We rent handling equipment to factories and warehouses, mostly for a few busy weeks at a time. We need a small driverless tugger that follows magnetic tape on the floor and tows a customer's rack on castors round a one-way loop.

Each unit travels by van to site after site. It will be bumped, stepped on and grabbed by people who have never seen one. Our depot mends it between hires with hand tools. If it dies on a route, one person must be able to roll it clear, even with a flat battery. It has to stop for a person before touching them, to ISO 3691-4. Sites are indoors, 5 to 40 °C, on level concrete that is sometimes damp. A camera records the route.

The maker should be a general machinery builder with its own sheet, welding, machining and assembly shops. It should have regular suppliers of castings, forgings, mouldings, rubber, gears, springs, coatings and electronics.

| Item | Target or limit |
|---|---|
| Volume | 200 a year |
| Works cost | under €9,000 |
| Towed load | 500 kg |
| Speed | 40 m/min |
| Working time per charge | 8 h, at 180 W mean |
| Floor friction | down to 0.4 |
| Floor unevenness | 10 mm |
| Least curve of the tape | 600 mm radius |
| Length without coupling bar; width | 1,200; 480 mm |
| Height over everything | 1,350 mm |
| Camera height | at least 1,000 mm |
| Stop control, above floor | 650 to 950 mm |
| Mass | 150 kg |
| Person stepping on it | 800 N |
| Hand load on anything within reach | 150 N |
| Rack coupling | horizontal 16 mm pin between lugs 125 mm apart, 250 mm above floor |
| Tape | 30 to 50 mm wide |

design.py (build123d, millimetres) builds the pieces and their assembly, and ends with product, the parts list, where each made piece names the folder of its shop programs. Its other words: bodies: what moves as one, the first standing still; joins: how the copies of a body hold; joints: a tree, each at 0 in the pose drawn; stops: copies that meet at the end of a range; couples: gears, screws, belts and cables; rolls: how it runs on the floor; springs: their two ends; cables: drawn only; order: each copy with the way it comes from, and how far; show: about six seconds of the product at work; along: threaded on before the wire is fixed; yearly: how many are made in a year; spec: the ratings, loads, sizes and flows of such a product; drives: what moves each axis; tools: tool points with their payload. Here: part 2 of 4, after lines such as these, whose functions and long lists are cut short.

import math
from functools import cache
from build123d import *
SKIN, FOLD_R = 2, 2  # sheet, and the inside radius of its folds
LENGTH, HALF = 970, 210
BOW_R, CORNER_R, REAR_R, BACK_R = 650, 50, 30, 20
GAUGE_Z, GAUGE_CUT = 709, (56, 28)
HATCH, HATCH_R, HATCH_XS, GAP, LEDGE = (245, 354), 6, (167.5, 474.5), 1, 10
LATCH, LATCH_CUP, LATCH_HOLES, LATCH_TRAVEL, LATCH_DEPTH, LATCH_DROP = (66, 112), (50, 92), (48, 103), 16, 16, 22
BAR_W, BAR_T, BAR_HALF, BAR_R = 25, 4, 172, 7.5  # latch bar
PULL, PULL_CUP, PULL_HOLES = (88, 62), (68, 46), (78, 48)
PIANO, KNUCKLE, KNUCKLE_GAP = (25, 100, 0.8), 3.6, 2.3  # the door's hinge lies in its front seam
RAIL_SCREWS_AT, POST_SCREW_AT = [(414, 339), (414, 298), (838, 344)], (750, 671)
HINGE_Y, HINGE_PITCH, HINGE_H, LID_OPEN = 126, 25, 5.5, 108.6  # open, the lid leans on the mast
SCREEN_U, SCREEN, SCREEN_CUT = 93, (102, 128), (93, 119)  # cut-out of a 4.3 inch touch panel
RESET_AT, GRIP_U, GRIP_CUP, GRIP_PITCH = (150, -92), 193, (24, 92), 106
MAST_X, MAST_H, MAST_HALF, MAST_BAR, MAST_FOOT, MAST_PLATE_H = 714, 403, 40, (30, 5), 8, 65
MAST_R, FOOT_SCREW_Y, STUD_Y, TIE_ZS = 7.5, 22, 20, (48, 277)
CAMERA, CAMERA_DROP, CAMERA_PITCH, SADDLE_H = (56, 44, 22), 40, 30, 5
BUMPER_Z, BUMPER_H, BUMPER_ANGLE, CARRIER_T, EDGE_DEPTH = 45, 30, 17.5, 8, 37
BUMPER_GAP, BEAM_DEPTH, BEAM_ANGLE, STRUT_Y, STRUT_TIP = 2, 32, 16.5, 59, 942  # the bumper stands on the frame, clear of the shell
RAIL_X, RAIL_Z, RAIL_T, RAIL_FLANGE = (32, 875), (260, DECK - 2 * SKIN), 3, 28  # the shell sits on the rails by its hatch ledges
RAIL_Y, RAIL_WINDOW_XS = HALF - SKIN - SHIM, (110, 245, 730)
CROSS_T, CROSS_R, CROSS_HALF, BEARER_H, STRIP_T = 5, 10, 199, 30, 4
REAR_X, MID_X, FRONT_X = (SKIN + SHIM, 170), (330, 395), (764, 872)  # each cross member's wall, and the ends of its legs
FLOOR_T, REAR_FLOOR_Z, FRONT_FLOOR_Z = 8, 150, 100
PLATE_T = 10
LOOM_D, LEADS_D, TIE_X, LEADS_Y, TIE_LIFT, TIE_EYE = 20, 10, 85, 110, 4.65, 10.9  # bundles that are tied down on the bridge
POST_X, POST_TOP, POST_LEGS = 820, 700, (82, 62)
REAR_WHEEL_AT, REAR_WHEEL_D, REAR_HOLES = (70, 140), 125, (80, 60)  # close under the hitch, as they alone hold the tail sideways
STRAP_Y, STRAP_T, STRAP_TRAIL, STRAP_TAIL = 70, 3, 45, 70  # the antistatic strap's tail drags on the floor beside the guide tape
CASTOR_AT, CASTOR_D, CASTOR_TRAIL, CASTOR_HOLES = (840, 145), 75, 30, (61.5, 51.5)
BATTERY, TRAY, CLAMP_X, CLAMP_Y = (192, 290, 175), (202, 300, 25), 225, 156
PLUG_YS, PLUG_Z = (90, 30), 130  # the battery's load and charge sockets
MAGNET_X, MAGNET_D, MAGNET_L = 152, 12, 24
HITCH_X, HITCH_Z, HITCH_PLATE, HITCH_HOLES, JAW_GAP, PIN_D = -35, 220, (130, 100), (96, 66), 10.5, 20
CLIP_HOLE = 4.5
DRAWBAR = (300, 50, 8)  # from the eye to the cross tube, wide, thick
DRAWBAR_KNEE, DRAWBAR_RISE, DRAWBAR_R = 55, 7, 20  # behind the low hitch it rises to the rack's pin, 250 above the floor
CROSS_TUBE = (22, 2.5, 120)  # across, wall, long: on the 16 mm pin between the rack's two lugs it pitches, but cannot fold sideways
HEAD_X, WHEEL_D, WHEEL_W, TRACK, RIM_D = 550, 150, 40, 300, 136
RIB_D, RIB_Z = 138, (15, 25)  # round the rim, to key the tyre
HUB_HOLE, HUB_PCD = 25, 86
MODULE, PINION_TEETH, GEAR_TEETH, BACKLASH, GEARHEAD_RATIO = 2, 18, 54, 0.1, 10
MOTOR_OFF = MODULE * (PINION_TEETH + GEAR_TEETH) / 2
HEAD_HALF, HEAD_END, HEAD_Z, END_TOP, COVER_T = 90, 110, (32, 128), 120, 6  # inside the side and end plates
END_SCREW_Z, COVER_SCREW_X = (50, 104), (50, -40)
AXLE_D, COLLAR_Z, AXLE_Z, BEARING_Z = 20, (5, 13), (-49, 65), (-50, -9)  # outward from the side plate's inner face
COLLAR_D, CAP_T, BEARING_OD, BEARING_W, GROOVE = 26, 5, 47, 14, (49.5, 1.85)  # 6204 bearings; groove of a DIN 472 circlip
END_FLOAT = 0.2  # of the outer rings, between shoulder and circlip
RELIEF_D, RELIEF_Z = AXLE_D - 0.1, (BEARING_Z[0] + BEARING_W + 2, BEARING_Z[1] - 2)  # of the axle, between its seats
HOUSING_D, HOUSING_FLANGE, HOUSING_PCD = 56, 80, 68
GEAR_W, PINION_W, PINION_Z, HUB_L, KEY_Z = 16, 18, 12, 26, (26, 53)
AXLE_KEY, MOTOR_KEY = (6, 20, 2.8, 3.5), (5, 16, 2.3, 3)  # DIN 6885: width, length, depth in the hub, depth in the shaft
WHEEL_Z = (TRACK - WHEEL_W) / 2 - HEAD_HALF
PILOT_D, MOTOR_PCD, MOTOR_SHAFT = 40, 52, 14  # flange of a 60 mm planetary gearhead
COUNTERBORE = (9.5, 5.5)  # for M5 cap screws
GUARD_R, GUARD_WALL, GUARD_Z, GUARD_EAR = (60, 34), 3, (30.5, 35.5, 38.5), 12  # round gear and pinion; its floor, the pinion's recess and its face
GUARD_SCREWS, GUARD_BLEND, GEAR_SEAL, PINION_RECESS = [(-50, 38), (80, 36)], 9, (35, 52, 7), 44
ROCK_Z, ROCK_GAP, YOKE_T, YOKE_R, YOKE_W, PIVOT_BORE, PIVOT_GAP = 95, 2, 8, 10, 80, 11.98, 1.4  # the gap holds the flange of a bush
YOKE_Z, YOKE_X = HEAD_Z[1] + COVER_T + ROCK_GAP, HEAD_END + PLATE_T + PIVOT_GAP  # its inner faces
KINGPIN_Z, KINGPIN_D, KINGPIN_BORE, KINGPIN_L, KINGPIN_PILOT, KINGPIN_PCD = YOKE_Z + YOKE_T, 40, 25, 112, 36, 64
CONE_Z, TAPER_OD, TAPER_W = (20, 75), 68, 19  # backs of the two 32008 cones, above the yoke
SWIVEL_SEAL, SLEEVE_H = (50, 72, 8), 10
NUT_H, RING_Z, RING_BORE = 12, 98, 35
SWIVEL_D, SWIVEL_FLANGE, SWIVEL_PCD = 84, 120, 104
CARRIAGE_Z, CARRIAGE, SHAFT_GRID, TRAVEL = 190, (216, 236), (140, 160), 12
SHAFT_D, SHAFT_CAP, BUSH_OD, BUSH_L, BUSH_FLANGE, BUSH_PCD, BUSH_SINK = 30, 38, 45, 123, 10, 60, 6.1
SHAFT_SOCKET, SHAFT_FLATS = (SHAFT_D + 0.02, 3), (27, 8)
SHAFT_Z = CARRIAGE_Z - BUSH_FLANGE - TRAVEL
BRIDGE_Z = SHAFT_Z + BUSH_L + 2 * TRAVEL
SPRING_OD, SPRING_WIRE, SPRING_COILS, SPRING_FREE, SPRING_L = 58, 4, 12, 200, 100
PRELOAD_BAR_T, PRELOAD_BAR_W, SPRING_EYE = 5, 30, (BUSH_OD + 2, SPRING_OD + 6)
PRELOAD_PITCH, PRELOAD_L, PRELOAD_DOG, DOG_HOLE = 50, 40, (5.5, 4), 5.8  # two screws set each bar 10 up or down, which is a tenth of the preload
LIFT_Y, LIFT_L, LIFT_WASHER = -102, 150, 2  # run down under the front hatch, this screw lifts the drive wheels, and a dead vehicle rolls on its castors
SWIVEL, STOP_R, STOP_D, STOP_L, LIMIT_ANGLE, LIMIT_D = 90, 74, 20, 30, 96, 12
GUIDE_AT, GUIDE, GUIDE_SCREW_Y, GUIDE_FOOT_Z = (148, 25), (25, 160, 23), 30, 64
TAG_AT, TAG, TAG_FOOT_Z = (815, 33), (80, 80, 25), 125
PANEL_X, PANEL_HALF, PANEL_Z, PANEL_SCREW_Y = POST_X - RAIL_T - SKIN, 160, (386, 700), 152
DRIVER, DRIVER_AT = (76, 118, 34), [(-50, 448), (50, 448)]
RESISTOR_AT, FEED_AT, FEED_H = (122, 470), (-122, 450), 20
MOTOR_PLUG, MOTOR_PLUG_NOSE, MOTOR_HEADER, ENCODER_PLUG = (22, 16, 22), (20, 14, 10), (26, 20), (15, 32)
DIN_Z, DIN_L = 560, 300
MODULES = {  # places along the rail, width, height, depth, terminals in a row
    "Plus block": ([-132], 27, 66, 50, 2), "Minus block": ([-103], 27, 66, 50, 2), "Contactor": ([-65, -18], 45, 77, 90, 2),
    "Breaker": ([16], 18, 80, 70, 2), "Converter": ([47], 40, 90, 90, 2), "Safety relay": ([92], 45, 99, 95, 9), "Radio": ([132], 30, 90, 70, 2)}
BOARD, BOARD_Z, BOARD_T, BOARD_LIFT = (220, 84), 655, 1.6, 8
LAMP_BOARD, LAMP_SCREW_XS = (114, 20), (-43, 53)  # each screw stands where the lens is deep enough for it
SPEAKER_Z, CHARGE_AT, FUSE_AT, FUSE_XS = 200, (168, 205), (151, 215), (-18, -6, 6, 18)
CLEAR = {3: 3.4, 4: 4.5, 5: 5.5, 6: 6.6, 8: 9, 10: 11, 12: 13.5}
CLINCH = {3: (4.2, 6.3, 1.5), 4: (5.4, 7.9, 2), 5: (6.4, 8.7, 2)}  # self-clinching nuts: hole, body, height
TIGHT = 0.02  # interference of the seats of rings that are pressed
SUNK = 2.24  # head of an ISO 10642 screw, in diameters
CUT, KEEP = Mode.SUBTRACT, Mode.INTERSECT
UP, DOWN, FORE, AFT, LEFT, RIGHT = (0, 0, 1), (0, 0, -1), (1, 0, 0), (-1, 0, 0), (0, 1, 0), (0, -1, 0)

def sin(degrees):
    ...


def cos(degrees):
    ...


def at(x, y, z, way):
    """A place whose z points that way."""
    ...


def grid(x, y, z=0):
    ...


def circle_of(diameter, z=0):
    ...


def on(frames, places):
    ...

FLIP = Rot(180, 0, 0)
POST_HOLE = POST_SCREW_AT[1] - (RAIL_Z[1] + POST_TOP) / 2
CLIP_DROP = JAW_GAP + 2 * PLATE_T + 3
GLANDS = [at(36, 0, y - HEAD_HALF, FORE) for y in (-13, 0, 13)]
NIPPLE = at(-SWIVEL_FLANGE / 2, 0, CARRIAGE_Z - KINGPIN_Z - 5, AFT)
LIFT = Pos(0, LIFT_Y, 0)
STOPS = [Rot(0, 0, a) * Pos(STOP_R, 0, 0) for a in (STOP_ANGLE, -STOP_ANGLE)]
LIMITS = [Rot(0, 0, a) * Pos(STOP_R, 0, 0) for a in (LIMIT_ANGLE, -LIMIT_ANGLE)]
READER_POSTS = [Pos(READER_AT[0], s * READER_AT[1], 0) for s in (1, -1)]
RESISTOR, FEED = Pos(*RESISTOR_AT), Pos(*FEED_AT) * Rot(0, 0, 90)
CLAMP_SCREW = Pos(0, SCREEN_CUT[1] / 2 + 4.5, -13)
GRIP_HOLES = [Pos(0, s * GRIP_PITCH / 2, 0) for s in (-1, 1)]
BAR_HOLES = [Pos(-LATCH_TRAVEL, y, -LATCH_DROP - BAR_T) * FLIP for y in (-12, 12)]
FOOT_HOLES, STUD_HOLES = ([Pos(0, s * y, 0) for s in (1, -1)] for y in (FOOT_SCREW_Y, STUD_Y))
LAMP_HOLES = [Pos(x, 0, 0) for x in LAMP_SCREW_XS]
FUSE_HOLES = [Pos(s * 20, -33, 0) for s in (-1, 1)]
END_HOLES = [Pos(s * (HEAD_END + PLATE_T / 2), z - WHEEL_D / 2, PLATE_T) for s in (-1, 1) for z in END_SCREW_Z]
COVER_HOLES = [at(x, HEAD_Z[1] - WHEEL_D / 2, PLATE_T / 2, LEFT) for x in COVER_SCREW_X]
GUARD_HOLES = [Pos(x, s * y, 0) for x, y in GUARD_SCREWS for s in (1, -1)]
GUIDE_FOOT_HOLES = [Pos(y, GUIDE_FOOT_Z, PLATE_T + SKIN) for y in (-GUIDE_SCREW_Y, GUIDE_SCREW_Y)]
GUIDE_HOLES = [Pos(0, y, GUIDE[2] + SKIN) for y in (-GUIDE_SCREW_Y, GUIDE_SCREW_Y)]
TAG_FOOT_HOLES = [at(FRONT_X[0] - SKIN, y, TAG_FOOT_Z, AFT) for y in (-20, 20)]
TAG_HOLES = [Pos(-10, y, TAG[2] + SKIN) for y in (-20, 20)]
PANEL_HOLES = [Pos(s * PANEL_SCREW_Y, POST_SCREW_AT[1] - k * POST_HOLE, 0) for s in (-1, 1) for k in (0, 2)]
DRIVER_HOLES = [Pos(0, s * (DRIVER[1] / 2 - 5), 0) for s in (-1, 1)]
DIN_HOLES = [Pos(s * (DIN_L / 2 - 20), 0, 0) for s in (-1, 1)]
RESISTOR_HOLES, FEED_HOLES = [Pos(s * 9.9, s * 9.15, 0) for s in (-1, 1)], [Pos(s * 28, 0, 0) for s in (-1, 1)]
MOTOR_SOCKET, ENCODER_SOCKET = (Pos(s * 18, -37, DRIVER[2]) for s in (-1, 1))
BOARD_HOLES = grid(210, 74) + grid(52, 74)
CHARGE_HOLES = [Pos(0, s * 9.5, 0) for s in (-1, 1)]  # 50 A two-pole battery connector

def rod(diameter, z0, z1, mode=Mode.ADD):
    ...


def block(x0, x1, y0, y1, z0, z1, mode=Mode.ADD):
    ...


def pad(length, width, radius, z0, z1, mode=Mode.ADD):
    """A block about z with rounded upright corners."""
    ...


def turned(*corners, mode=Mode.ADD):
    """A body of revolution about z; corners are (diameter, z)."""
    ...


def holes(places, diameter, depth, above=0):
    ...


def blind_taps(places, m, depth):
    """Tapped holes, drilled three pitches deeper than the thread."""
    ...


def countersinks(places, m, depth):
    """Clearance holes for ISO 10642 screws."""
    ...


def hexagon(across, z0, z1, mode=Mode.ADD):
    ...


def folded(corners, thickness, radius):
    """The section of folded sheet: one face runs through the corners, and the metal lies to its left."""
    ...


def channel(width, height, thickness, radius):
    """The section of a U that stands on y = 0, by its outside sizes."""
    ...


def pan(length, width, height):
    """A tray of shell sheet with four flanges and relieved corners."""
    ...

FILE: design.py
@cache
def make_tower_post():
    with BuildPart() as post:
        extrude(folded([(0, RAIL_Y - POST_LEGS[1]), (0, RAIL_Y), (-POST_LEGS[0], RAIL_Y)], RAIL_T, RAIL_T), (POST_TOP - RAIL_Z[1]) / 2, both=True)
        for z in (-POST_HOLE, POST_HOLE):
            holes([at(POST_SCREW_AT[0] - POST_X, RAIL_Y, z, LEFT), at(0, PANEL_SCREW_Y, z, FORE)], 4, RAIL_T)  # the shell needs only its upper one
        with Locations(Plane((-POST_LEGS[0] / 2, RAIL_Y, 0), FORE, LEFT)):
            pad(40, 230, 12, -RAIL_T, 0, CUT)
    return post.part


def make_hitch_pad():
    with BuildPart() as plate:
        pad(*HITCH_PLATE, 8, -PLATE_T, 0)
        holes(grid(*HITCH_HOLES), 10, PLATE_T)
    return plate.part


def make_battery_tray():
    with BuildPart() as tray:
        pan(*TRAY)
        pad(TRAY[0] - 60, 150, 15, 0, SKIN, CUT)
        x, y = REAR_WHEEL_AT[0] + REAR_HOLES[0] / 2 - HATCH_XS[0], REAR_WHEEL_AT[1] - REAR_HOLES[1] / 2
        holes([Pos(x, s * y, SKIN) for s in (-1, 1)], 12, SKIN)  # over the tips of two rear wheel screws
    return tray.part


def make_battery_bar():
    with BuildPart() as bar:
        pad(25, 2 * CLAMP_Y + 20, 5, 0, STRIP_T)
        holes([Pos(0, s * CLAMP_Y, STRIP_T) for s in (-1, 1)], CLEAR[6], STRIP_T)
    return bar.part


def make_electrical_plate():
    with BuildPart() as plate:
        with Locations((0, sum(PANEL_Z) / 2)):
            pad(2 * PANEL_HALF, PANEL_Z[1] - PANEL_Z[0], 5, -SKIN, 0)
        holes(PANEL_HOLES, CLEAR[5], SKIN)  # wide for M4, as the posts are welded
        holes(on([Pos(*p) for p in DRIVER_AT], DRIVER_HOLES) + on([Pos(0, DIN_Z, 0)], DIN_HOLES), CLINCH[4][0], SKIN)
        holes(on([Pos(0, BOARD_Z, 0)], BOARD_HOLES) + on([RESISTOR], RESISTOR_HOLES) + on([FEED], FEED_HOLES), CLINCH[3][0], SKIN)
    return plate.part


def make_controller_board():
    with BuildPart() as board:
        pad(*BOARD, 3, 0, BOARD_T)
        holes(on(BOARD_HOLES, [FLIP]), 3.2, BOARD_T)
    return board.part


@cache
def make_lamp_board():
    with BuildPart() as board:
        pad(*LAMP_BOARD, 2, 0, BOARD_T)
        holes(on(LAMP_HOLES, [FLIP]), 3.2, BOARD_T)
    return board.part


# ================================================================ hitch
def make_clevis_plate():
    with BuildPart() as plate:
        pad(*HITCH_PLATE, 8, 0, FLOOR_T)
        holes(grid(*HITCH_HOLES, FLOOR_T), CLEAR[10], FLOOR_T)
    return plate.part


@cache
def make_clevis_jaw():
    reach, r = REAR_X[0] - FLOOR_T - HITCH_X, 22
    with BuildPart() as jaw:
        with BuildSketch():
            with BuildLine():
                nose = CenterArc((0, 0), r, 110, 140)
                root = r / cos(20) + reach * sin(20) / cos(20)
                Polyline(nose @ 1, (reach, -root), (reach, root), nose @ 0)
            make_face()
            Circle(PIN_D / 2 + 0.1, mode=CUT)
        extrude(amount=PLATE_T)
    return jaw.part


def make_drop_pin():
    d, tip = PIN_D - 0.1, -CLIP_DROP - 12
    with BuildPart() as pin:
        turned((0, tip), (d - 4, tip), (d, tip + 4), (d, 0), (30, 0), (30, 11), (28, 12), (0, 12))
        holes([at(0, 0, -CLIP_DROP, LEFT)], CLIP_HOLE, PIN_D, PIN_D)
    return pin.part


def make_drawbar():
    length, width, thickness = DRAWBAR
    run = length - DRAWBAR_KNEE - CROSS_TUBE[0] / 2
    tail = (-DRAWBAR_KNEE - run * cos(DRAWBAR_RISE), run * sin(DRAWBAR_RISE))
    with BuildPart() as bar:
        extrude(Plane.XZ * folded([tail, (-DRAWBAR_KNEE, 0), (0, 0)], thickness, DRAWBAR_R), width / 2, both=True)
        rod(width, 0, thickness)
        rod(PIN_D + 1, 0, thickness, CUT)  # play for the cart to pitch
    return bar.part


def make_drawbar_tube():
    d, wall_t, length = CROSS_TUBE
    with BuildPart() as tube:
        rod(d, -length / 2, length / 2)
        rod(d - 2 * wall_t, -length / 2, length / 2, CUT)
    return tube.part


# ================================================================ drive head
@cache
def make_side_plate():
    with BuildPart() as plate:
        with Locations((0, (sum(HEAD_Z) - WHEEL_D) / 2)):
            pad(2 * (HEAD_END + PLATE_T + 5), HEAD_Z[1] - HEAD_Z[0], 6, 0, PLATE_T)
        extrude(round_gears(), PLATE_T, UP)  # the back of the gear case
        holes(on(GUARD_HOLES, [FLIP]), 4, PLATE_T)
        for x, d in ((0, HOUSING_D), (MOTOR_OFF, PILOT_D)):  # seats, with a lead-in on the inner face
            with Locations((x, 0)):
                turned((0, 0), (d + 1, 0), (d, 0.5), (d, PLATE_T), (0, PLATE_T), mode=CUT)
        holes(circle_of(HOUSING_PCD, PLATE_T), 5, PLATE_T)
        with Locations(*on([Pos(MOTOR_OFF, 0, 0)], circle_of(MOTOR_PCD, PLATE_T))):
            rod(CLEAR[5], 0, -PLATE_T, CUT)
            rod(COUNTERBORE[0], 0, -COUNTERBORE[1], CUT)
        holes(END_HOLES, CLEAR[5], PLATE_T)
        blind_taps(COVER_HOLES, 4, 8)
    return plate.part


@cache
def make_end_plate():
    with BuildPart() as plate:
        block(-HEAD_HALF, HEAD_HALF, HEAD_Z[0], END_TOP, 0, PLATE_T)
        holes([Pos(0, ROCK_Z, PLATE_T)], 8, PLATE_T)
        holes(GUIDE_FOOT_HOLES, 5, PLATE_T + SKIN)
        blind_taps([at(s * HEAD_HALF, z, PLATE_T / 2, (s, 0, 0)) for s in (-1, 1) for z in END_SCREW_Z], 5, 10)
    return plate.part


def make_head_cover():
    with BuildPart() as cover:
        pad(2 * HEAD_END - 12, 2 * (HEAD_HALF + PLATE_T), 4, 0, COVER_T)
        rod(44, 0, COVER_T, CUT)
        for s in (-1, 1):
            with Locations((0, s * (HEAD_HALF + PLATE_T))):  # round the back of each gear case
                pad(62, 2 * PLATE_T + 4, 3, 0, COVER_T, CUT)
            with Locations((0, s * 62)):
                pad(160, 28, 10, 0, COVER_T, CUT)
        holes([Pos(-s * x, s * (HEAD_HALF + PLATE_T / 2), COVER_T) for s in (-1, 1) for x in COVER_SCREW_X], CLEAR[4], COVER_T)
    return cover.part


@cache
def round_gears(inset=0):
    """The outline round wheel gear and pinion."""
    big, small = GUARD_R[0] - inset, GUARD_R[1] - inset
    angle = math.degrees(math.acos((big - small) / MOTOR_OFF))
    with BuildSketch() as outline:
        with BuildLine():
            gear = CenterArc((0, 0), big, angle, 360 - 2 * angle)
            pinion = CenterArc((MOTOR_OFF, 0), small, -angle, 2 * angle)
            Line(gear @ 1, pinion @ 0)
            Line(pinion @ 1, gear @ 0)
        make_face()
    return outline.sketch


@cache
def guard_outline():
    with BuildSketch() as outline:
        add(round_gears())
        with Locations(*GUARD_HOLES):
            Circle(GUARD_EAR / 2)
        offset(amount=GUARD_BLEND)  # blends the ears in
        offset(amount=-GUARD_BLEND)
    return outline.sketch


@cache
def make_gear_guard():
    """A closed case, packed with grease: sealant on the side plate, and a lip seal on the wheel gear's hub."""
    (floor, recess, face), (_, seat, width) = GUARD_Z, GEAR_SEAL
    with BuildPart() as guard:
        extrude(Pos(0, 0, PLATE_T) * guard_outline(), face - PLATE_T, UP)
        extrude(Pos(0, 0, PLATE_T) * round_gears(GUARD_WALL), floor - PLATE_T, UP, mode=CUT)
        with Locations((MOTOR_OFF, 0)):
            rod(PINION_RECESS, floor, recess, CUT)
        turned((0, floor), (seat - 8, floor), (seat - 8, face - width), (seat, face - width), (seat, face - 0.5), (seat + 1, face), (0, face), mode=CUT)
        countersinks(on(GUARD_HOLES, [Pos(0, 0, face)]), 4, face)
    return guard.part


@cache
def make_axle_housing():
    back, mouth, ring = BEARING_Z[0] - 3, PLATE_T, BEARING_Z[1] + BEARING_W + END_FLOAT
    d, seat = HOUSING_D - 0.03, BEARING_OD + 0.01
    with BuildPart() as housing:
        turned((41, back), (d - 1, back), (d, back + 0.5), (d, -10), (HOUSING_FLANGE, -10), (HOUSING_FLANGE, 0), (d, 0), (d, mouth - 0.5), (d - 1, mouth),
               (seat + 1, mouth), (seat, mouth - 0.5), (seat, BEARING_Z[0]), (41, BEARING_Z[0]))  # H7: both 6204 bearings slide in
        rod(GROOVE[0], ring, ring + GROOVE[1], CUT)
        holes(circle_of(HOUSING_PCD), CLEAR[5], 10)
    return housing.part


@cache
def make_axle():
    (z0, z1), d, seat = AXLE_Z, AXLE_D - 0.02, AXLE_D + TIGHT / 2
    with BuildPart() as axle:
        turned((0, z0), (seat - 1, z0), (seat, z0 + 0.5), (seat, RELIEF_Z[0]), (RELIEF_D, RELIEF_Z[0]), (RELIEF_D, RELIEF_Z[1]), (seat, RELIEF_Z[1]),  # two k6 seats
               (seat, COLLAR_Z[0]), (COLLAR_D, COLLAR_Z[0]), (COLLAR_D, COLLAR_Z[1]), (d, COLLAR_Z[1]), (d, z1 - 0.5), (d - 1, z1), (0, z1))
        with BuildSketch(Plane.YZ.offset(AXLE_D / 2 - AXLE_KEY[3])):  # keyways
            with Locations(*[(0, z) for z in KEY_Z]):
                SlotOverall(AXLE_KEY[1], AXLE_KEY[0], rotation=90)
        extrude(amount=5, mode=CUT)
        blind_taps([Pos(0, 0, z1), Pos(0, 0, z0) * FLIP], 8, 16)
    return axle.part


@cache
def make_axle_spacer():
    with BuildPart() as spacer:
        rod(COLLAR_D, 0, BEARING_Z[1] - BEARING_Z[0] - BEARING_W)
        rod(AXLE_D + 0.2, 0, BEARING_Z[1] - BEARING_Z[0], CUT)
    return spacer.part


@cache
def make_axle_cap():
    with BuildPart() as cap:
        rod(COLLAR_D, 0, CAP_T)
        rod(CLEAR[8], 0, CAP_T, CUT)
    return cap.part


def spur(teeth):
    """Involute teeth at 20 degrees, the first on +x."""
    pitch = MODULE * teeth / 2
    base, tip, root = pitch * cos(20), pitch + MODULE, pitch - 1.25 * MODULE

    def involute(r):
        angle = math.acos(min(base / r, 1))
        return math.tan(angle) - angle

    def flank(r, tooth, side):
        angle = 2 * math.pi * tooth / teeth + side * ((math.pi * MODULE / 2 - BACKLASH) / (2 * pitch) + involute(pitch) - involute(r))
        return r * math.cos(angle), r * math.sin(angle)

    start = max(base, root)
    radii = [start + (tip - start) * k / 4 for k in range(5)]
    edges = []
    for k in range(teeth):
        for side in (-1, 1):
            edges.append(Edge.make_spline([Vector(*flank(r, k, side)) for r in radii]))
            if start > root:
                edges.append(Edge.make_line(flank(root, k, side), flank(start, k, side)))
        for r, a, b, turn in ((tip, (k, -1), (k, 1), k), (root, (k, 1), (k + 1, -1), k + 0.5)):
            edges.append(Edge.make_three_point_arc(flank(r, *a), (r * cos(360 * turn / teeth), r * sin(360 * turn / teeth)), flank(r, *b)))
    return Face(Wire(edges))

def keyed_bore(diameter, length, key):
    """A bore with lead-ins and a DIN 6885 keyway on +x."""
    turned((0, 0), (diameter + 1, 0), (diameter, 0.5), (diameter, length - 0.5), (diameter + 1, length), (0, length), mode=CUT)
    block(0, diameter / 2 + key[2], -key[0] / 2, key[0] / 2, 0, length, CUT)


@cache
def make_wheel_gear():
    length = WHEEL_Z - COLLAR_Z[1]
    with BuildPart() as gear:
        extrude(spur(GEAR_TEETH), GEAR_W, UP)
        turned((0, GEAR_W), (GEAR_SEAL[0], GEAR_W), (GEAR_SEAL[0], length - 2), (GEAR_SEAL[0] - 2, length), (0, length))  # ground for the seal
        keyed_bore(AXLE_D, length, AXLE_KEY)
    return gear.part


@cache
def make_pinion():
    with BuildPart() as pinion:
        extrude(spur(PINION_TEETH), PINION_W, UP)
        keyed_bore(MOTOR_SHAFT, PINION_W, MOTOR_KEY)
    return pinion.part


@cache
def make_wheel_hub():
    with BuildPart() as hub:
        rod(RIM_D, 0, WHEEL_W)
        rod(RIB_D, *RIB_Z)
        rod(RIM_D - 14, HUB_L, WHEEL_W, CUT)
        with PolarLocations(HUB_PCD / 2, 8, 22.5):
            rod(HUB_HOLE, 0, HUB_L, CUT)
        keyed_bore(AXLE_D, HUB_L, AXLE_KEY)
    return hub.part


@cache
def make_tyre():
    """Crowned by its draft, from the parting in the middle."""
    edge = WHEEL_D - WHEEL_W * sin(1)
    with BuildPart() as tyre:
        turned((RIM_D, 0), (edge, 0), (WHEEL_D, WHEEL_W / 2), (edge, WHEEL_W), (RIM_D, WHEEL_W))
        fillet([e for e in tyre.edges().filter_by(GeomType.CIRCLE) if abs(2 * e.radius - edge) < 0.01], 2)
        rod(RIB_D, *RIB_Z, CUT)
    return tyre.part


def make_guide_bracket():
    x, z = HEAD_END + PLATE_T, GUIDE_AT[1] + GUIDE[2]
    with BuildPart() as bracket:
        extrude(Plane.XZ * folded([(x, GUIDE_FOOT_Z + 9), (x, z), (GUIDE_AT[0] + GUIDE[0] / 2, z)], SKIN, FOLD_R), GUIDE_SCREW_Y + 12, both=True)
        holes(on([Plane.YZ.offset(HEAD_END).location], GUIDE_FOOT_HOLES), CLEAR[5], SKIN)
        holes(on([Pos(GUIDE_AT[0], 0, GUIDE_AT[1])], GUIDE_HOLES), CLEAR[4], SKIN)
    return bracket.part


def make_tag_bracket():
    x, z = FRONT_X[0] - SKIN, TAG_AT[1] + TAG[2]
    with BuildPart() as bracket:
        extrude(Plane.XZ * folded([(x, TAG_FOOT_Z + 10), (x, z), (TAG_AT[0], z)], SKIN, FOLD_R), 32, both=True)
        holes(TAG_FOOT_HOLES, CLEAR[5], SKIN)
        holes([at(x, 0, ROCK_Z, AFT)], 20, SKIN)  # a driver reaches the front pivot screw
        holes(on([Pos(TAG_AT[0], 0, TAG_AT[1])], TAG_HOLES), CLEAR[4], SKIN)
    return bracket.part


# ================================================================ swivel and suspension
def make_yoke():
    """Its web is the stop of the head's rocking."""
    foot = ROCK_Z - 18
    with BuildPart() as yoke:
        extrude(Plane.XZ * folded([(-YOKE_X, foot), (-YOKE_X, YOKE_Z), (YOKE_X, YOKE_Z), (YOKE_X, foot)], YOKE_T, YOKE_R), YOKE_W / 2, both=True)
        holes([at(s * YOKE_X, 0, ROCK_Z, (-s, 0, 0)) for s in (-1, 1)], PIVOT_BORE, YOKE_T)  # H7, for the bushes
        holes([Pos(0, 0, KINGPIN_Z)], KINGPIN_PILOT, YOKE_T)
        countersinks(on(circle_of(KINGPIN_PCD, YOKE_Z), [FLIP]), 6, YOKE_T)
        holes([Pos(-STOP_R, 0, KINGPIN_Z)], 8, YOKE_T)
    return yoke.part


def make_kingpin():
    """The pull turns with it, so both cones slide on."""
    pilot, end, spigot, seat, land = KINGPIN_PILOT - 0.4, RING_Z, RING_BORE - 0.02, KINGPIN_D - 0.02, SWIVEL_SEAL[0]
    with BuildPart() as pin:
        turned((KINGPIN_BORE + 3, -5), (pilot - 1, -5), (pilot, -4.5), (pilot, 0), (YOKE_W, 0), (YOKE_W, 10), (land, 10), (land, CONE_Z[0] - 2), (land - 2, CONE_Z[0]),
               (seat, CONE_Z[0]), (seat, end - 1), (KINGPIN_D - 2, end), (spigot, end), (spigot, KINGPIN_L - 0.5), (spigot - 1, KINGPIN_L),  # M40 x 1.5 above the sleeve
               (KINGPIN_BORE + 3, KINGPIN_L), (KINGPIN_BORE, KINGPIN_L - 1.5), (KINGPIN_BORE, -3.5))
        holes(circle_of(KINGPIN_PCD, 10), 6, 10)
    return pin.part


def make_seal_sleeve():
    """Between the upper cone and the locknut; the upper seal runs on it."""
    d, bore = SWIVEL_SEAL[0], KINGPIN_D + 0.05
    with BuildPart() as sleeve:
        turned((bore + 1, 0), (d - 2, 0), (d, 2), (d, SLEEVE_H), (bore, SLEEVE_H), (bore, 0.5))
    return sleeve.part


def make_swivel_housing():
    """Grease enters between the cups. Both seals face their lips outward: they keep dirt out, and lift to pass spent grease, so no pressure builds. The lower one keeps its cone in."""
    seat, d, bore, (_, mouth, width) = CARRIAGE_Z - KINGPIN_Z, SWIVEL_D - 0.04, TAPER_OD - TIGHT, SWIVEL_SEAL
    low, high = CONE_Z[0] - 1, CONE_Z[1] + 1
    z0, z1 = low - width, high + width
    with BuildPart() as housing:
        turned((mouth + 1, z0), (d, z0), (d, seat - 10), (SWIVEL_FLANGE, seat - 10), (SWIVEL_FLANGE, seat), (d, seat), (d, z1 - 0.5), (d - 1, z1),
               (mouth + 1, z1), (mouth, z1 - 0.5), (mouth, high), (bore + 1, high), (bore, high - 0.5), (bore, CONE_Z[1] - TAPER_W), (60, CONE_Z[1] - TAPER_W),  # seats of two 32008 cups
               (60, CONE_Z[0] + TAPER_W), (bore, CONE_Z[0] + TAPER_W), (bore, low + 0.5), (bore + 1, low), (mouth, low), (mouth, z0 + 0.5))
        holes(circle_of(SWIVEL_PCD, seat), 8, 10)
        blind_taps([NIPPLE], 6, 8)
        holes([NIPPLE], 3, SWIVEL_FLANGE / 2)
    return housing.part


def make_carriage_plate():
    with BuildPart() as plate:
        pad(*CARRIAGE, 38, -PLATE_T, 0)
        with Locations((-CARRIAGE[0] / 2, 0), (CARRIAGE[0] / 2 + 5, 0)):  # a grease gun reaches the nipple
            pad(CARRIAGE[0] - SWIVEL_FLANGE + 4, 70, 20, -PLATE_T, 0, CUT)
        for place, d in ((Pos(), SWIVEL_D), *[(p, BUSH_OD) for p in grid(*SHAFT_GRID)]):  # seats, with a lead-in below
            with Locations(place):
                turned((0, -PLATE_T), (d + 1, -PLATE_T), (d, 0.5 - PLATE_T), (d, 0), (0, 0), mode=CUT)
        holes(on(grid(*SHAFT_GRID), circle_of(BUSH_PCD)), 6, PLATE_T)
        holes([LIFT], 10, PLATE_T)
        holes(circle_of(SWIVEL_PCD), CLEAR[8], PLATE_T)
        holes(STOPS, 8, PLATE_T)
        holes(LIMITS, LIMIT_D, PLATE_T)  # M12 x 1, for the proximity switches
        holes(READER_POSTS, 3, PLATE_T)
    return plate.part


@cache
def make_guide_shaft():
    top = BRIDGE_Z + SHAFT_SOCKET[1] - SHAFT_Z
    with BuildPart() as shaft:
        turned((0, 0), (SHAFT_D - 2, 0), (SHAFT_D, 1), (SHAFT_D, top - 0.5), (SHAFT_D - 1, top), (0, top))
        for s in (-1, 1):  # spanner flats, below the balls' track
            block(-SHAFT_D, SHAFT_D, s * SHAFT_FLATS[0] / 2, s * SHAFT_D, 0, SHAFT_FLATS[1], CUT)
        blind_taps([Pos(0, 0, top)], 12, 22)
        blind_taps([FLIP], 8, 16)
    return shaft.part


@cache
def make_shaft_cap():
    """The head hangs on four of these when the vehicle is lifted."""
    with BuildPart() as cap:
        rod(SHAFT_CAP, 0, CAP_T)
        rod(CLEAR[8], 0, CAP_T, CUT)
    return cap.part


@cache
def make_stop_post():
    with BuildPart() as post:
        turned((CLEAR[8], 0), (STOP_D, 0), (STOP_D, STOP_L - 0.5), (STOP_D - 1, STOP_L), (14, STOP_L), (14, STOP_L - 8), (CLEAR[8], STOP_L - 8))
    return post.part


@cache
def make_spring():
    with BuildPart() as spring:
        rod(SPRING_OD, 0, SPRING_L)
        rod(SPRING_OD - 2 * SPRING_WIRE, 0, SPRING_L, CUT)
    return spring.part


@cache
def make_preload_bar():
    """The upper seat of one side's two springs; the dog points of its two screws place it and press it down."""
    with BuildPart() as bar:
        with BuildSketch() as outline:
            Rectangle(SHAFT_GRID[0], PRELOAD_BAR_W)
            with GridLocations(SHAFT_GRID[0], 1, 2, 1):
                Circle(SPRING_EYE[1] / 2)
            fillet([corner for corner in outline.vertices() if abs(corner.Y) > 1], 10)
            with GridLocations(SHAFT_GRID[0], 1, 2, 1):
                Circle(SPRING_EYE[0] / 2, mode=CUT)
            with GridLocations(PRELOAD_PITCH, 1, 2, 1):
                Circle(DOG_HOLE / 2, mode=CUT)
        extrude(amount=PRELOAD_BAR_T)
    return bar.part


# ================================================================ bought: fasteners and machine parts
def shank(m, length, start=0):
    turned((0, start), (m, start), (m, 0.5 - length), (m - 1, -length), (0, -length))


@cache
def make_cap_screw(m, length):  # ISO 4762
    head, key = {3: (5.5, 2.5), 4: (7, 3), 5: (8.5, 4), 6: (10, 5), 8: (13, 6), 10: (16, 8), 12: (18, 10)}[m]
    with BuildPart() as screw:
        turned((0, 0), (head, 0), (head, 0.9 * m), (head - 0.2 * m, m), (0, m))
        shank(m, length)
        hexagon(key, 0.45 * m, m, CUT)
    return screw.part


@cache
def make_button_screw(m, length):  # ISO 7380
    head, key = {3: (5.7, 2), 4: (7.6, 2.5), 5: (9.5, 3), 6: (10.5, 4), 8: (14, 5)}[m]
    with BuildPart() as screw:
        with BuildSketch(Plane.XZ):
            with BuildLine():
                Polyline((0.65 * key, 0.55 * m), (0, 0.55 * m), (0, 0), (head / 2, 0), (head / 2, 0.08 * m))
                RadiusArc((head / 2, 0.08 * m), (0.65 * key, 0.55 * m), -0.6 * head)
            make_face()
        revolve(axis=Axis.Z)
        shank(m, length)
        hexagon(key, 0.15 * m, m, CUT)
    return screw.part


@cache
def make_sunk_screw(m, length):  # ISO 10642
    with BuildPart() as screw:
        turned((0, 0), (SUNK * m, 0), (m, -0.62 * m), (0, -0.62 * m))
        shank(m, length)
        hexagon(0.625 * m, -0.45 * m, 0, CUT)
    return screw.part


@cache
def make_tapping_screw():  # 2.9 x 9.5
    with BuildPart() as screw:
        turned((0, 2.4), (3.6, 2.4), (5.5, 1.4), (5.5, 0), (2.9, 0), (2.9, -7.2), (0.6, -9.5), (0, -9.5))
        block(-1.4, 1.4, -0.35, 0.35, 1.2, 2.4, CUT)
        block(-0.35, 0.35, -1.4, 1.4, 1.2, 2.4, CUT)
    return screw.part


@cache
def make_shoulder_screw():  # ISO 7379, 10 x 10
    with BuildPart() as screw:
        turned((0, 0), (9.97, 0), (9.97, 10), (16, 10), (16, 16.4), (14.8, 17), (0, 17))
        shank(8, 13)
        hexagon(5, 12.8, 17, CUT)
    return screw.part


def make_lift_screw():  # ISO 4017 M10
    with BuildPart() as screw:
        hexagon(16, 0, 6.4)
        shank(10, LIFT_L)
    return screw.part


def make_set_screw():  # ISO 4026 M4 x 12
    with BuildPart() as screw:
        shank(4, 12)
        hexagon(2, -2.5, 0, CUT)
    return screw.part


@cache
def make_preload_screw():  # ISO 4028 M8, standing on the shoulder of its dog point
    d, dog = PRELOAD_DOG
    top = PRELOAD_L - dog
    with BuildPart() as screw:
        turned((0, -dog), (d - 0.6, -dog), (d, 0.3 - dog), (d, 0), (8, 0), (8, top - 0.6), (6.8, top), (0, top))
        hexagon(4, top - 5, top, CUT)
    return screw.part


@cache
def make_threaded_rod(m, length):
    with BuildPart() as stud:
        shank(m, length)
    return stud.part


@cache
def make_nut(m, across, height):
    with BuildPart() as nut:
        hexagon(across, 0, height)
        rod(m, 0, height, CUT)
    return nut.part


@cache
def make_wing_nut():  # DIN 315 M4
    with BuildPart() as nut:
        turned((0, 0), (8, 0), (6.4, 5.2), (0, 5.2))
        with BuildSketch(Plane.XZ) as wings:
            Polygon((2.6, 1.8), (4, 1.8), (10.3, 8), (8, 11), (2.6, 5), align=None)
            fillet(wings.vertices().sort_by(Axis.X)[-2:], 1.6)
            mirror(about=Plane.YZ)
        extrude(amount=0.8, both=True)
        rod(4, 0, 5.2, CUT)
    return nut.part


@cache
def make_ring(bore, outside, width, edge=0):
    """A washer, or one ring of a ball bearing."""
    with BuildPart() as ring:
        rod(outside, 0, width)
        rod(bore, 0, width, CUT)
        if edge:
            chamfer(ring.edges().filter_by(GeomType.CIRCLE), edge)
    return ring.part


@cache
def make_standoff(length):  # M3, with a stud of 6
    with BuildPart() as post:
        hexagon(5.5, 0, length)
        shank(3, 6)
        rod(3, length - 6, length, CUT)
    return post.part


@cache
def make_clinch_nut(m):
    hole, body, height = CLINCH[m]
    with BuildPart() as nut:
        turned((m, -0.9), (hole, -0.9), (hole, 0), (body, 0), (body, height), (m, height))
    return nut.part


@cache
def make_nylon_nut():  # ISO 7040 M6
    with BuildPart() as nut:
        hexagon(10, 0, 5.2)
        turned((0, 5.2), (9.4, 5.2), (8, 7), (0, 7))
        rod(6, 0, 7, CUT)
    return nut.part


@cache
def make_eye_tie(bundle):
    """A cable tie with a screw eye, drawn tight round a bundle that runs along y."""
    r, z = bundle / 2, bundle / 2 + TIE_LIFT
    with BuildPart() as tie:
        block(r, r + 5.6, -5.3, 5.3, 0, 8)
        block(0, r + 1.3, -2.4, 2.4, TIE_LIFT - 1.3, TIE_LIFT + 1)
        with Locations(at(0, 0, z, LEFT)):
            rod(bundle + 2.6, -2.4, 2.4)
            rod(bundle, -2.4, 2.4, CUT)
        block(r, r + TIE_EYE, -3.7, 3.7, 0, 1.9)
        with Locations((r + TIE_EYE, 0)):
            rod(10.6, 0, 1.9)
            rod(5.3, 0, 1.9, CUT)
    return tie.part


@cache
def make_cable_tie():
    """Drawn tight round the right mast leg and the camera lead."""
    x, face = MAST_BAR[0] / 2, MAST_BAR[1] - MAST_HALF
    with BuildSketch() as loop:
        Polygon((-x, -MAST_HALF), (x, -MAST_HALF), (x, face), (1.5, face + 3.3), (-1.5, face + 3.3), (-x, face), align=None)
    with BuildPart() as tie:
        with BuildSketch():
            offset(loop.sketch, 1)
            add(loop.sketch, mode=CUT)
        extrude(amount=1.25, both=True)
        block(6, 11, face + 2.3, face + 5.9, -2.35, 2.35)
    return tie.part


@cache
def make_key(width, length):  # DIN 6885 A, lying along z on x = 0
    with BuildPart() as key:
        with BuildSketch(Plane.YZ):
            SlotOverall(length, width, rotation=90)
        extrude(amount=width)
    return key.part


@cache
def make_circlip():  # DIN 472, 47
    with BuildPart() as clip:
        with BuildSketch():
            Circle(49.5 / 2)
            with Locations((0.8, 0)):
                Circle(21.1, mode=CUT)
            with Locations((20.3, 6.5), (20.3, -6.5)):
                Circle(3.1)
                Circle(1.25, mode=CUT)
            with Locations((22, 0)):
                Rectangle(12, 7, mode=CUT)
        extrude(amount=1.75)
    return clip.part


def make_r_clip():  # DIN 11024, 4 mm wire on a 20 mm pin
    wire, length = 4, 78
    grip, loop, bend, y = (PIN_D + wire) / 2 + 0.05, 2.4 * wire, 2 * wire, 3.2 * wire
    x = math.sqrt((grip + bend) ** 2 - y ** 2)
    back = -x - math.sqrt((bend + loop) ** 2 - (y - loop) ** 2)
    f, g, tip = loop / (loop + bend), grip / (grip + bend), length + back - loop - wire / 2
    with BuildPart() as clip:
        with BuildLine() as path:
            Line((tip, 0), (back, 0))
            a = TangentArc((back, 0), (back + f * (-x - back), loop + f * (y - loop)), tangent=(-1, 0))
            b = TangentArc(a @ 1, (-g * x, g * y), tangent=a % 1)
            c = TangentArc(b @ 1, (g * x, g * y), tangent=b % 1)
            TangentArc(c @ 1, (x + 0.77 * bend, y - 0.64 * bend), tangent=c % 1)
        with BuildSketch(Plane((tip, 0, 0), z_dir=AFT)):
            Circle(wire / 2)
        sweep(path=path.line)
    return clip.part


@cache
def make_taper_cup():  # 32008, its back on z = 0
    with BuildPart() as cup:
        turned((56.5, 0), (TAPER_OD - 2, 0), (TAPER_OD, 1), (TAPER_OD, 14.5), (63.6, 14.5))
    return cup.part


@cache
def make_taper_cone():  # with its rollers and cage
    with BuildPart() as cone:
        turned((KINGPIN_D, 0), (46, 0), (46, 2.5), (57.66, 2.5), (63.52, 14.5), (61, 16.5), (52, 16.5), (52, TAPER_W), (KINGPIN_D + 2, TAPER_W), (KINGPIN_D, TAPER_W - 1))
    return cone.part


@cache
def make_lip_seal(shaft, outside, width):  # DIN 3760 A, its air side on z = 0
    room = outside - shaft
    case = [(0.93, 0), (1, 0.1), (1, 0.9), (0.93, 1), (0.76, 1), (0.72, 0.95), (0.72, 0.28)]
    lip = [(0.6, 0.28), (0.5, 0.42), (0.8, 0.6), (0.8, 0.8), (0.6, 0.95), (0.46, 0.95), (0, 0.72), (0.41, 0.28), (0.44, 0)]
    with BuildPart() as seal:
        turned(*[(shaft + a * room, b * width) for a, b in case], *[(shaft + a * width, b * width) for a, b in lip])
    return seal.part


def make_grease_nipple():  # DIN 71412 A, M6
    with BuildPart() as nipple:
        shank(6, 5.5)
        hexagon(7, 0, 3)
        turned((0, 3), (6, 3), (4.6, 5.5), (6.5, 7.5), (4, 10.5), (0, 10.5))
    return nipple.part


def make_locknut():
    with BuildPart() as nut:
        turned((KINGPIN_D, 0), (50, 0), (58, 1.5), (58, NUT_H - 3), (52, NUT_H), (KINGPIN_D, NUT_H))
        with PolarLocations(29, 4):
            block(-2.5, 2, -3, 3, 0, NUT_H, CUT)
    return nut.part


@cache
def make_ball_bush():
    with BuildPart() as bush:
        rod(74, -BUSH_FLANGE, 0)
        rod(BUSH_OD - 0.02, 0, BUSH_L - BUSH_FLANGE)
        rod(SHAFT_D + 0.04, -BUSH_FLANGE, BUSH_L, CUT)
        with Locations(*circle_of(BUSH_PCD, -BUSH_FLANGE)):
            rod(CLEAR[6], 0, BUSH_FLANGE, CUT)
            rod(11, 0, BUSH_SINK, CUT)
    return bush.part


@cache
def make_pivot_bush():  # 10 x 12 x 7
    with BuildPart() as bush:
        turned((10.03, 1), (18, 1), (18, 0), (12, 0), (12, -5.2), (11.4, -6), (10.03, -6))
    return bush.part


@cache
def make_gearmotor_case():
    """From the flange back: planetary head, adapter, motor, brake, encoder; the flying leads of brake, motor and encoder leave by glands toward the head's middle."""
    with BuildPart() as case:
        turned((0, 3), (PILOT_D - 0.02, 3), (PILOT_D - 0.02, 0), (60, 0), (60, -14), (58, -14), (58, -40), (60, -40), (60, -52), (0, -52))
        pad(60, 60, 5, -52, -62)
        pad(58, 58, 12, -62, -112)
        pad(60, 60, 5, -112, -122)
        turned((0, -122), (58, -122), (58, -152), (52, -152), (52, -170), (48, -172), (0, -172))
        with Locations(*GLANDS):
            rod(11, -8, 0)
        rod(17.06, -24, 3, CUT)
        holes(circle_of(MOTOR_PCD), 5, 10)
    return case.part


@cache
def make_gearmotor_shaft():
    end = PINION_Z + PINION_W - 0.5
    with BuildPart() as shaft:
        turned((0, -23.9), (17, -23.9), (17, PINION_Z), (MOTOR_SHAFT - 0.02, PINION_Z), (MOTOR_SHAFT - 0.02, end - 0.5), (MOTOR_SHAFT - 1, end), (0, end))
        with Locations((MOTOR_SHAFT / 2 - MOTOR_KEY[3], 0, PINION_Z + PINION_W / 2)):
            add(make_key(*MOTOR_KEY[:2]), mode=CUT)
        rod(5, end - 12.5, end, CUT)
    return shaft.part


def castor_fork(hub, axle_x, axle_z, top, crown):
    """A pressed fork of 2.5 sheet with its riveted axle."""
    with BuildPart() as fork:
        extrude(Plane((0, 0, top), LEFT, AFT) * channel(hub + 5, top - axle_z + 15, 2.5, 2.5), 80, both=True)
        with BuildSketch(Plane.XZ):
            with BuildLine():
                nose = CenterArc((axle_x, axle_z), 11, 170, 170)
                Polyline(nose @ 1, (crown / 2, top - 9), (crown / 2, top), (-crown / 2, top), (-crown / 2, top - 9), nose @ 0)
            make_face()
        extrude(amount=hub, both=True, mode=KEEP)
        with Locations(at(axle_x, 0, axle_z, LEFT)):
            rod(10, -hub / 2 - 2.6, hub / 2 + 2.6)
    add(fork.part)


@cache
def make_castor_wheel(diameter, width, hub):
    with BuildPart() as wheel:
        rod(diameter, -width / 2, width / 2)
        fillet(wheel.edges().filter_by(GeomType.CIRCLE), 0.18 * width)
        for s in (-1, 1):
            rod(0.7 * diameter, s * 0.2 * width, s * width, CUT)
        rod(22, 0.2 - hub / 2, hub / 2 - 0.2)
        rod(10.1, -hub, hub, CUT)
    return wheel.part


@cache
def make_rear_bracket():
    with BuildPart() as bracket:
        castor_fork(44, 0, REAR_WHEEL_D / 2 - REAR_FLOOR_Z, 0, 58)
        pad(100, 85, 6, -2.5, 0)
        holes(grid(*REAR_HOLES), 9, 2.5)
    return bracket.part


@cache
def make_castor_plate():
    with BuildPart() as plate:
        pad(77, 67, 6, -2.5, 0)
        turned((0, -2.5), (36, -2.5), (46, -6.9), (10, -6.9), (10, -14.1), (15, -14.1), (10, -16.5), (0, -16.5))  # upper race and king rivet
        holes(grid(*CASTOR_HOLES), 8.2, 2.5)
    return plate.part


@cache
def make_castor_fork():
    with BuildPart() as fork:
        castor_fork(30, -CASTOR_TRAIL, CASTOR_D / 2 - FRONT_FLOOR_Z, -11.5, 50)
        turned((0, -11.5), (50, -11.5), (46, -7), (0, -7))  # lower race
        rod(10.1, -20, 0, CUT)
    return fork.part


# ================================================================ bought: fittings
def flush_cup(flange, cup, radius, depth, screws):
    pad(*flange, radius + 1, 0, 1.5)
    pad(*cup, radius, -depth, 0)
    pad(cup[0] - 3, cup[1] - 3, radius - 1.5, 1.5 - depth, 1.5, CUT)
    holes(on(screws, [Pos(0, 0, 1.5)]), CLEAR[3], 1.5)


@cache
def make_latch_pan():
    with BuildPart() as latch:
        flush_cup(LATCH, LATCH_CUP, 4, LATCH_DEPTH, grid(*LATCH_HOLES))
        block(6 - LATCH_TRAVEL, 14, -17.1, 17.1, -LATCH_DEPTH, 2 - LATCH_DEPTH, CUT)
    return latch.part


@cache
def make_latch_slider():
    """Fingers hook under its lip, draw it forward and lift the hatch by it."""
    floor, half = 1.6 - LATCH_DEPTH, LATCH_CUP[1] / 2 - 5
    with BuildPart() as slider:
        with BuildSketch(Plane.XZ) as section:
            Polygon((4, floor), (22.5, floor), (22.5, 1), (8, 1), (8, -1.5), (19.5, -1.5), (19.5, floor + 1.2), (4, floor + 1.2), align=None)
            fillet(section.vertices().group_by(Axis.Y)[-1], 2)
        extrude(amount=half, both=True)
        block(6, 14, -17, 17, -0.1 - LATCH_DEPTH, floor)
        block(-7, 14, -20, 20, -LATCH_DROP, -0.1 - LATCH_DEPTH)
        holes(on([Pos(LATCH_TRAVEL, 0, BAR_T)], BAR_HOLES), 3, 8)
    return slider.part


def make_door_pull():
    with BuildPart() as pull:
        flush_cup(PULL, PULL_CUP, 4, 12, grid(*PULL_HOLES))
        with Locations(at(0, 8, -2.5, FORE)):
            rod(7, 1 - PULL_CUP[0] / 2, PULL_CUP[0] / 2 - 1)
    return pull.part


def make_lid_grip():
    with BuildPart() as grip:
        flush_cup((GRIP_CUP[0] + 10, GRIP_PITCH + 14), GRIP_CUP, 8, 16, GRIP_HOLES)
        block(2, GRIP_CUP[0] / 2, 8 - GRIP_CUP[1] / 2, GRIP_CUP[1] / 2 - 8, -0.5, 1.5)  # finger lip
    return grip.part


@cache
def make_hinge_leaf(side):
    low, high = (-20, 4.8) if side < 0 else (5, 20)
    with BuildPart() as leaf:
        block(side * (HINGE_H + 0.3), side * 20, -20, 20, 0, 5)
        fillet(leaf.edges().filter_by(Axis.Z).sort_by(lambda e: side * e.center().X)[-2:], 3)
        block(0, side * (HINGE_H + 1), low, high, 0, 5)
        with Locations(at(0, 0, HINGE_H, LEFT)):
            rod(2 * HINGE_H, low, high)
            if side < 0:
                rod(5, low, 19.5)  # pin
            else:
                rod(5.04, low, high, CUT)
        with Locations(*[(side * HINGE_PITCH / 2, s * HINGE_PITCH / 2, 5) for s in (-1, 1)]):
            turned((0, 0), (8.96, 0), (4.3, -2.33), (4.3, -5), (0, -5), mode=CUT)
    return leaf.part


@cache
def make_piano_leaf(side):
    """About its pin: the fixed leaf (1) has three knuckles and the pin, the moving one (-1) has two."""
    (width, length, thickness), roll = PIANO, PIANO[1] / 5
    with BuildPart() as leaf:
        block(side * KNUCKLE_GAP, side * width / 2, -length / 2, length / 2, -KNUCKLE / 2, thickness - KNUCKLE / 2)
        with Locations(*[(0, k * roll) for k in ((-2, 0, 2) if side > 0 else (-1, 1))]):
            block(0, side * KNUCKLE_GAP, 0.1 - roll / 2, roll / 2 - 0.1, -KNUCKLE / 2, thickness - KNUCKLE / 2)
            with Locations(Rot(90, 0, 0)):
                rod(KNUCKLE, 0.1 - roll / 2, roll / 2 - 0.1)
        with Locations(Rot(90, 0, 0)):
            rod(KNUCKLE - 2 * thickness + 0.04 * (side < 0), -length / 2, length / 2, Mode.ADD if side > 0 else CUT)
    return leaf.part


def make_door_magnet():
    """Screwed out until the door lies flush, and locked by a nut behind the wall."""
    face = HALF - SKIN - CROSS_HALF
    with BuildPart() as magnet:
        rod(MAGNET_D, face - MAGNET_L, face)
    return magnet.part


def make_camera_saddle():
    with BuildPart() as saddle:
        pad(12, 2 * STUD_Y + 12, 4, 0, SADDLE_H)
        with Locations(at(0, 0, 0, FORE)):
            rod(22, -6, 6)
            rod(12, -6, 6, CUT)
        block(-6, 6, -12, 12, -12, 0, CUT)
        holes(on(STUD_HOLES, [FLIP]), CLEAR[4], SADDLE_H)
    return saddle.part


@cache
def make_grommet():
    with BuildPart() as grommet:
        turned((6, 1.5), (13, 1.5), (13, 0), (9, 0), (9, -SKIN), (13, -SKIN), (13, -SKIN - 1.5), (6, -SKIN - 1.5))
    return grommet.part


def make_contact_edge():
    with BuildPart() as edge:
        with BuildSketch(Plane.XZ.rotated((0, 0, -BUMPER_ANGLE))) as section:
            with Locations((BOW_R + BUMPER_GAP + CARRIER_T, 0)):
                Rectangle(EDGE_DEPTH, BUMPER_H, align=(Align.MIN, Align.CENTER))
            fillet(section.vertices().group_by(Axis.X)[-1], 11)
        revolve(axis=Axis.Z, revolution_arc=2 * BUMPER_ANGLE)
    return edge.part


def make_drain_strap():
    drop = REAR_FLOOR_Z - STRAP_T
    with BuildPart() as strap:
        extrude(Plane.XZ * folded([(-STRAP_TRAIL - STRAP_TAIL, drop), (-STRAP_TRAIL, drop), (-16, 0), (12, 0)], STRAP_T, 8), 10, both=True)
        rod(CLEAR[6], -1, 7, CUT)
    return strap.part


# ================================================================ bought: electrics
def make_battery():
    with BuildPart() as battery:
        pad(*BATTERY[:2], 6, 0, BATTERY[2])
        fillet(battery.edges().group_by(Axis.Z)[0] + battery.edges().group_by(Axis.Z)[-1], 3)
        for y in (-100, 100):  # sunk handles
            with Locations((-10, y, BATTERY[2])):
                pad(100, 56, 8, -32, 0, CUT)
                block(-50, 50, -7, 7, -8, 0)
        for y in PLUG_YS:
            with Locations(Plane((BATTERY[0] / 2, y, PLUG_Z), LEFT, FORE)):
                pad(42, 22, 2, 0, 3)
                block(-18, 18, -8, 8, -14, 3, CUT)
    return battery.part


@cache
def make_battery_plug():
    with BuildPart() as plug:
        block(-18, 18, -8.02, 8.02, -14, 3)
        pad(37, 17, 2, 3, 30)
    return plug.part


def make_fuse_box():
    """Two blade fuses under a lid; the four leads come in from above."""
    with BuildPart() as box:
        block(-28, 28, -41, 0, 0, 3)
        pad(56, 50, 4, 0, 22)
        pad(52, 44, 4, 22, 30)
        with Locations(*[at(x, 25, 12, LEFT) for x in FUSE_XS]):
            rod(9, -1, 4)
        holes(on(FUSE_HOLES, [Pos(0, 0, 3)]), CLEAR[4], 3)
    return box.part


def make_charge_socket():
    with BuildPart() as socket:
        block(-24, 24, -18, 18, 0, 16)
        block(12, 24, -16, 16, 2, 14, CUT)
        holes(on(CHARGE_HOLES, [Pos(0, 0, 16)]), CLEAR[3], 16)
    return socket.part


def motor_plug_nose(grow=0, mode=Mode.ADD):
    """Two cut corners key it."""
    width, height, depth = MOTOR_PLUG_NOSE
    with BuildPart() as nose:
        with BuildSketch() as outline:
            Rectangle(width + grow, height + grow)
            chamfer(outline.vertices().group_by(Axis.Y)[-1], 3)
        extrude(amount=-depth)
    add(nose.part, mode=mode)


@cache
def make_servo_driver():
    with BuildPart() as driver:
        pad(*DRIVER[:2], 3, 0, 3)
        pad(DRIVER[0], DRIVER[1] - 22, 2, 3, DRIVER[2] - 8)
        with Locations(*[(x, 0) for x in range(-30, 31, 10)]):  # fins
            block(-1.5, 1.5, -22, 22, 3, DRIVER[2])
        with Locations((-18, 37), (18, 37)):  # coded plug-in terminals: supply; safe torque off and halt, speed output, bus
            block(-15, 15, -7, 7, 3, DRIVER[2])
        with Locations(MOTOR_SOCKET):
            pad(*MOTOR_HEADER, 2, 3 - DRIVER[2], 0)
            block(-4, 4, -MOTOR_HEADER[1] / 2 - 0.8, 0, -4, -2)  # lug for the plug's latch
            motor_plug_nose(0.1, CUT)
        with Locations(ENCODER_SOCKET):  # M12, A-coded
            rod(18, 3 - DRIVER[2], 0)
            rod(12, -10, 0, CUT)
        holes(on(DRIVER_HOLES, [Pos(0, 0, 3)]), CLEAR[4], 3)
    return driver.part

@cache
def make_motor_plug():
    """The lead's crimped contacts pass the kingpin's bore, and are then clicked into it."""
    wall_y = -MOTOR_HEADER[1] / 2
    latch = [(2, 8), (-2.1, 8), (-2.1, -7), (-1.1, -7), (-0.2, -4.05), (-0.9, -4.05), (-0.9, 6), (2, 6)]
    with BuildPart() as plug:
        pad(*MOTOR_PLUG[:2], 2, 0, MOTOR_PLUG[2])
        motor_plug_nose()
        with BuildSketch(Plane.YZ):
            Polygon(*[(wall_y + y, z) for y, z in latch], align=None)
        extrude(amount=4, both=True)
    return plug.part


@cache
def make_encoder_plug():
    """Moulded on its lead; it passes the kingpin's bore beside the other leads."""
    d, length = ENCODER_PLUG
    with BuildPart() as plug:
        turned((0, -8), (12, -8), (12, 0), (d, 0), (d, length - 10), (9, length), (0, length))
    return plug.part


def make_precharge_resistor():
    with BuildPart() as resistor:
        pad(28, 27, 2, 0, 2)
        block(-6.5, 6.5, -13.5, 13.5, 2, 14)
        block(-1.5, 1.5, -24, 24, 6.5, 7.5)  # solder tags
        holes(on(RESISTOR_HOLES, [Pos(0, 0, 2)]), CLEAR[3], 2)
    return resistor.part


def make_isolator_socket():
    with BuildPart() as socket:
        pad(66, 24, 4, 0, 3)
        pad(44, 24, 2, 3, FEED_H + 3)
        block(-18, 18, -8, 8, FEED_H - 14, FEED_H + 3, CUT)
        holes(on(FEED_HOLES, [Pos(0, 0, 3)]), CLEAR[3], 3)
    return socket.part


def make_din_rail():  # EN 60715, 35 x 7.5
    with BuildPart() as rail:
        extrude(Plane.YZ * folded([(-17.5, 6.5), (-13.5, 6.5), (-13.5, 0), (13.5, 0), (13.5, 6.5), (17.5, 6.5)], 1, 0.4), DIN_L / 2, both=True)
        holes(on(DIN_HOLES, [Pos(0, 0, 1)]), CLEAR[4], 1)
    return rail.part


@cache
def make_module(name):
    """A device that clips on the DIN rail, with terminals on both shoulders."""
    _, width, height, depth, ways = MODULES[name]
    with BuildPart() as module:
        block(-width / 2, width / 2, -height / 2, height / 2, 7.5, depth - 12)
        block(-width / 2, width / 2, -18, 18, 7.5, depth)
        for s in (-1, 1):
            with BuildSketch(Plane.YZ):  # catch
                Polygon((s * 17.55, 7.5), (s * 17.55, 6.45), (s * 16.9, 6.45), (s * 17.8, 3.5), (s * 19.2, 3.5), (s * 19.2, 7.5), align=None)
            extrude(amount=width / 2, both=True)
            with Locations((0, s * (height / 2 - 8), depth - 12)), GridLocations(width / ways, 1, ways, 1):
                rod(min(7, width // ways - 1), 0, 1.5)
    return module.part


def make_isolator_body():
    with BuildPart() as body:
        pad(56, 56, 8, -SKIN - 32, -SKIN)
        rod(22, -SKIN, 9)
        block(-1.4, 1.4, 0, 12.6, -SKIN, -0.2)  # key
        rod(10.1, -8, 9, CUT)
        rod(14.1, -8, -5, CUT)
        with Locations((-16, 0), (16, 0)):  # M8 studs under their insulating boots
            turned((0, -SKIN - 46), (12, -SKIN - 46), (18, -SKIN - 41), (18, -SKIN - 32), (0, -SKIN - 32))
    return body.part


def make_isolator_dial():
    with BuildPart() as dial:
        turned((22, 0), (63, 0), (63, 7), (58, 10), (22, 10))
    return dial.part


def make_isolator_knob():
    with BuildPart() as knob:
        with BuildSketch(Plane.XY.offset(18)):
            SlotOverall(56, 13)
        extrude(amount=20, taper=4)
        turned((0, 10.1), (44, 10.1), (40, 18), (0, 18))
        block(-3, 3, -3, 3, 10, 22, CUT)
    return knob.part


def make_isolator_shaft():
    with BuildPart() as shaft:
        turned((0, -7.95), (14, -7.95), (14, -5.05), (10, -5.05), (10, 10.1), (0, 10.1))
        block(-3.02, 3.02, -3.02, 3.02, 10.1, 21.5)
    return shaft.part


def make_gauge_case():
    w, h = GAUGE_CUT[0] - 0.6, GAUGE_CUT[1] - 0.5
    with BuildPart() as case:
        pad(w + 6, h + 6, 2, 0, 3)
        pad(w, h, 1, -24, 0)
        with BuildSketch(Plane.YZ):  # catches behind the sheet
            for s in (-1, 1):
                Polygon((s * h / 2, -SKIN - 0.4), (s * (h / 2 + 0.9), -SKIN - 0.4), (s * h / 2, -8), align=None)
        extrude(amount=5, both=True)
        block(-20, 20, -4, 9, 2, 3, CUT)
        with Locations((6, -10), (16, -10)):
            rod(4, 3, 3.6)
    return case.part


@cache
def make_glass(length, width):
    with BuildPart() as glass:
        block(-length / 2, length / 2, -width / 2, width / 2, 0, 1)
    return glass.part


def make_touch_panel():
    with BuildPart() as panel:
        pad(*SCREEN, 4, 0, 6)
        chamfer(panel.edges().group_by(Axis.Z)[-1], 1.5)
        pad(SCREEN_CUT[0] - 0.6, SCREEN_CUT[1] - 0.6, 2, -30, 0)
        block(-29, 25, -47.5, 47.5, 4, 6, CUT)
        for s in (-1, 1):  # slots for the clamps
            block(-8, 8, s * (SCREEN_CUT[1] / 2 - 5), s * SCREEN_CUT[1], -16, -10.5, CUT)
            block(-8, 8, s * (SCREEN_CUT[1] / 2 - 5), s * (SCREEN_CUT[1] / 2 - 3), -18, -16, CUT)
    return panel.part


@cache
def make_panel_clamp():
    y = SCREEN_CUT[1] / 2
    with BuildPart() as clamp:
        block(-8, 8, y - 5, y + 9, -16, -13)
        block(-8, 8, y - 5, y - 3, -18, -16)  # hook
        holes([CLAMP_SCREW], 4, 3)
    return clamp.part


@cache
def make_button_body(barrel, collar, height, stem):
    with BuildPart() as body:
        rod(collar, 0, height)
        fillet(body.edges().group_by(Axis.Z)[-1], 1)
        rod(barrel, -14, 0)
        rod(stem + 0.2, height - 8, height, CUT)
    return body.part


def make_button_cap(stem, height):
    with BuildPart() as cap:
        rod(stem, height - 7.9, height)
    return cap.part


def make_stop_head():
    with BuildPart() as head:
        rod(40, 14, 27)
        fillet(head.edges().group_by(Axis.Z)[-1], 6)
        fillet(head.edges().group_by(Axis.Z)[0], 2)
        turned((15, 27), (18, 26.4), (24, 26.4), (27, 27), mode=CUT)  # dished ring
        rod(28, 12, 14)
        rod(18, 4.1, 12)
    return head.part


@cache
def make_contact_block():
    with BuildPart() as contacts:
        pad(29.5, 29.5, 2, -20, -14)
        with Locations((-5, 0), (5, 0)):
            block(-4.85, 4.85, -19, 19, -46, -20)
    return contacts.part
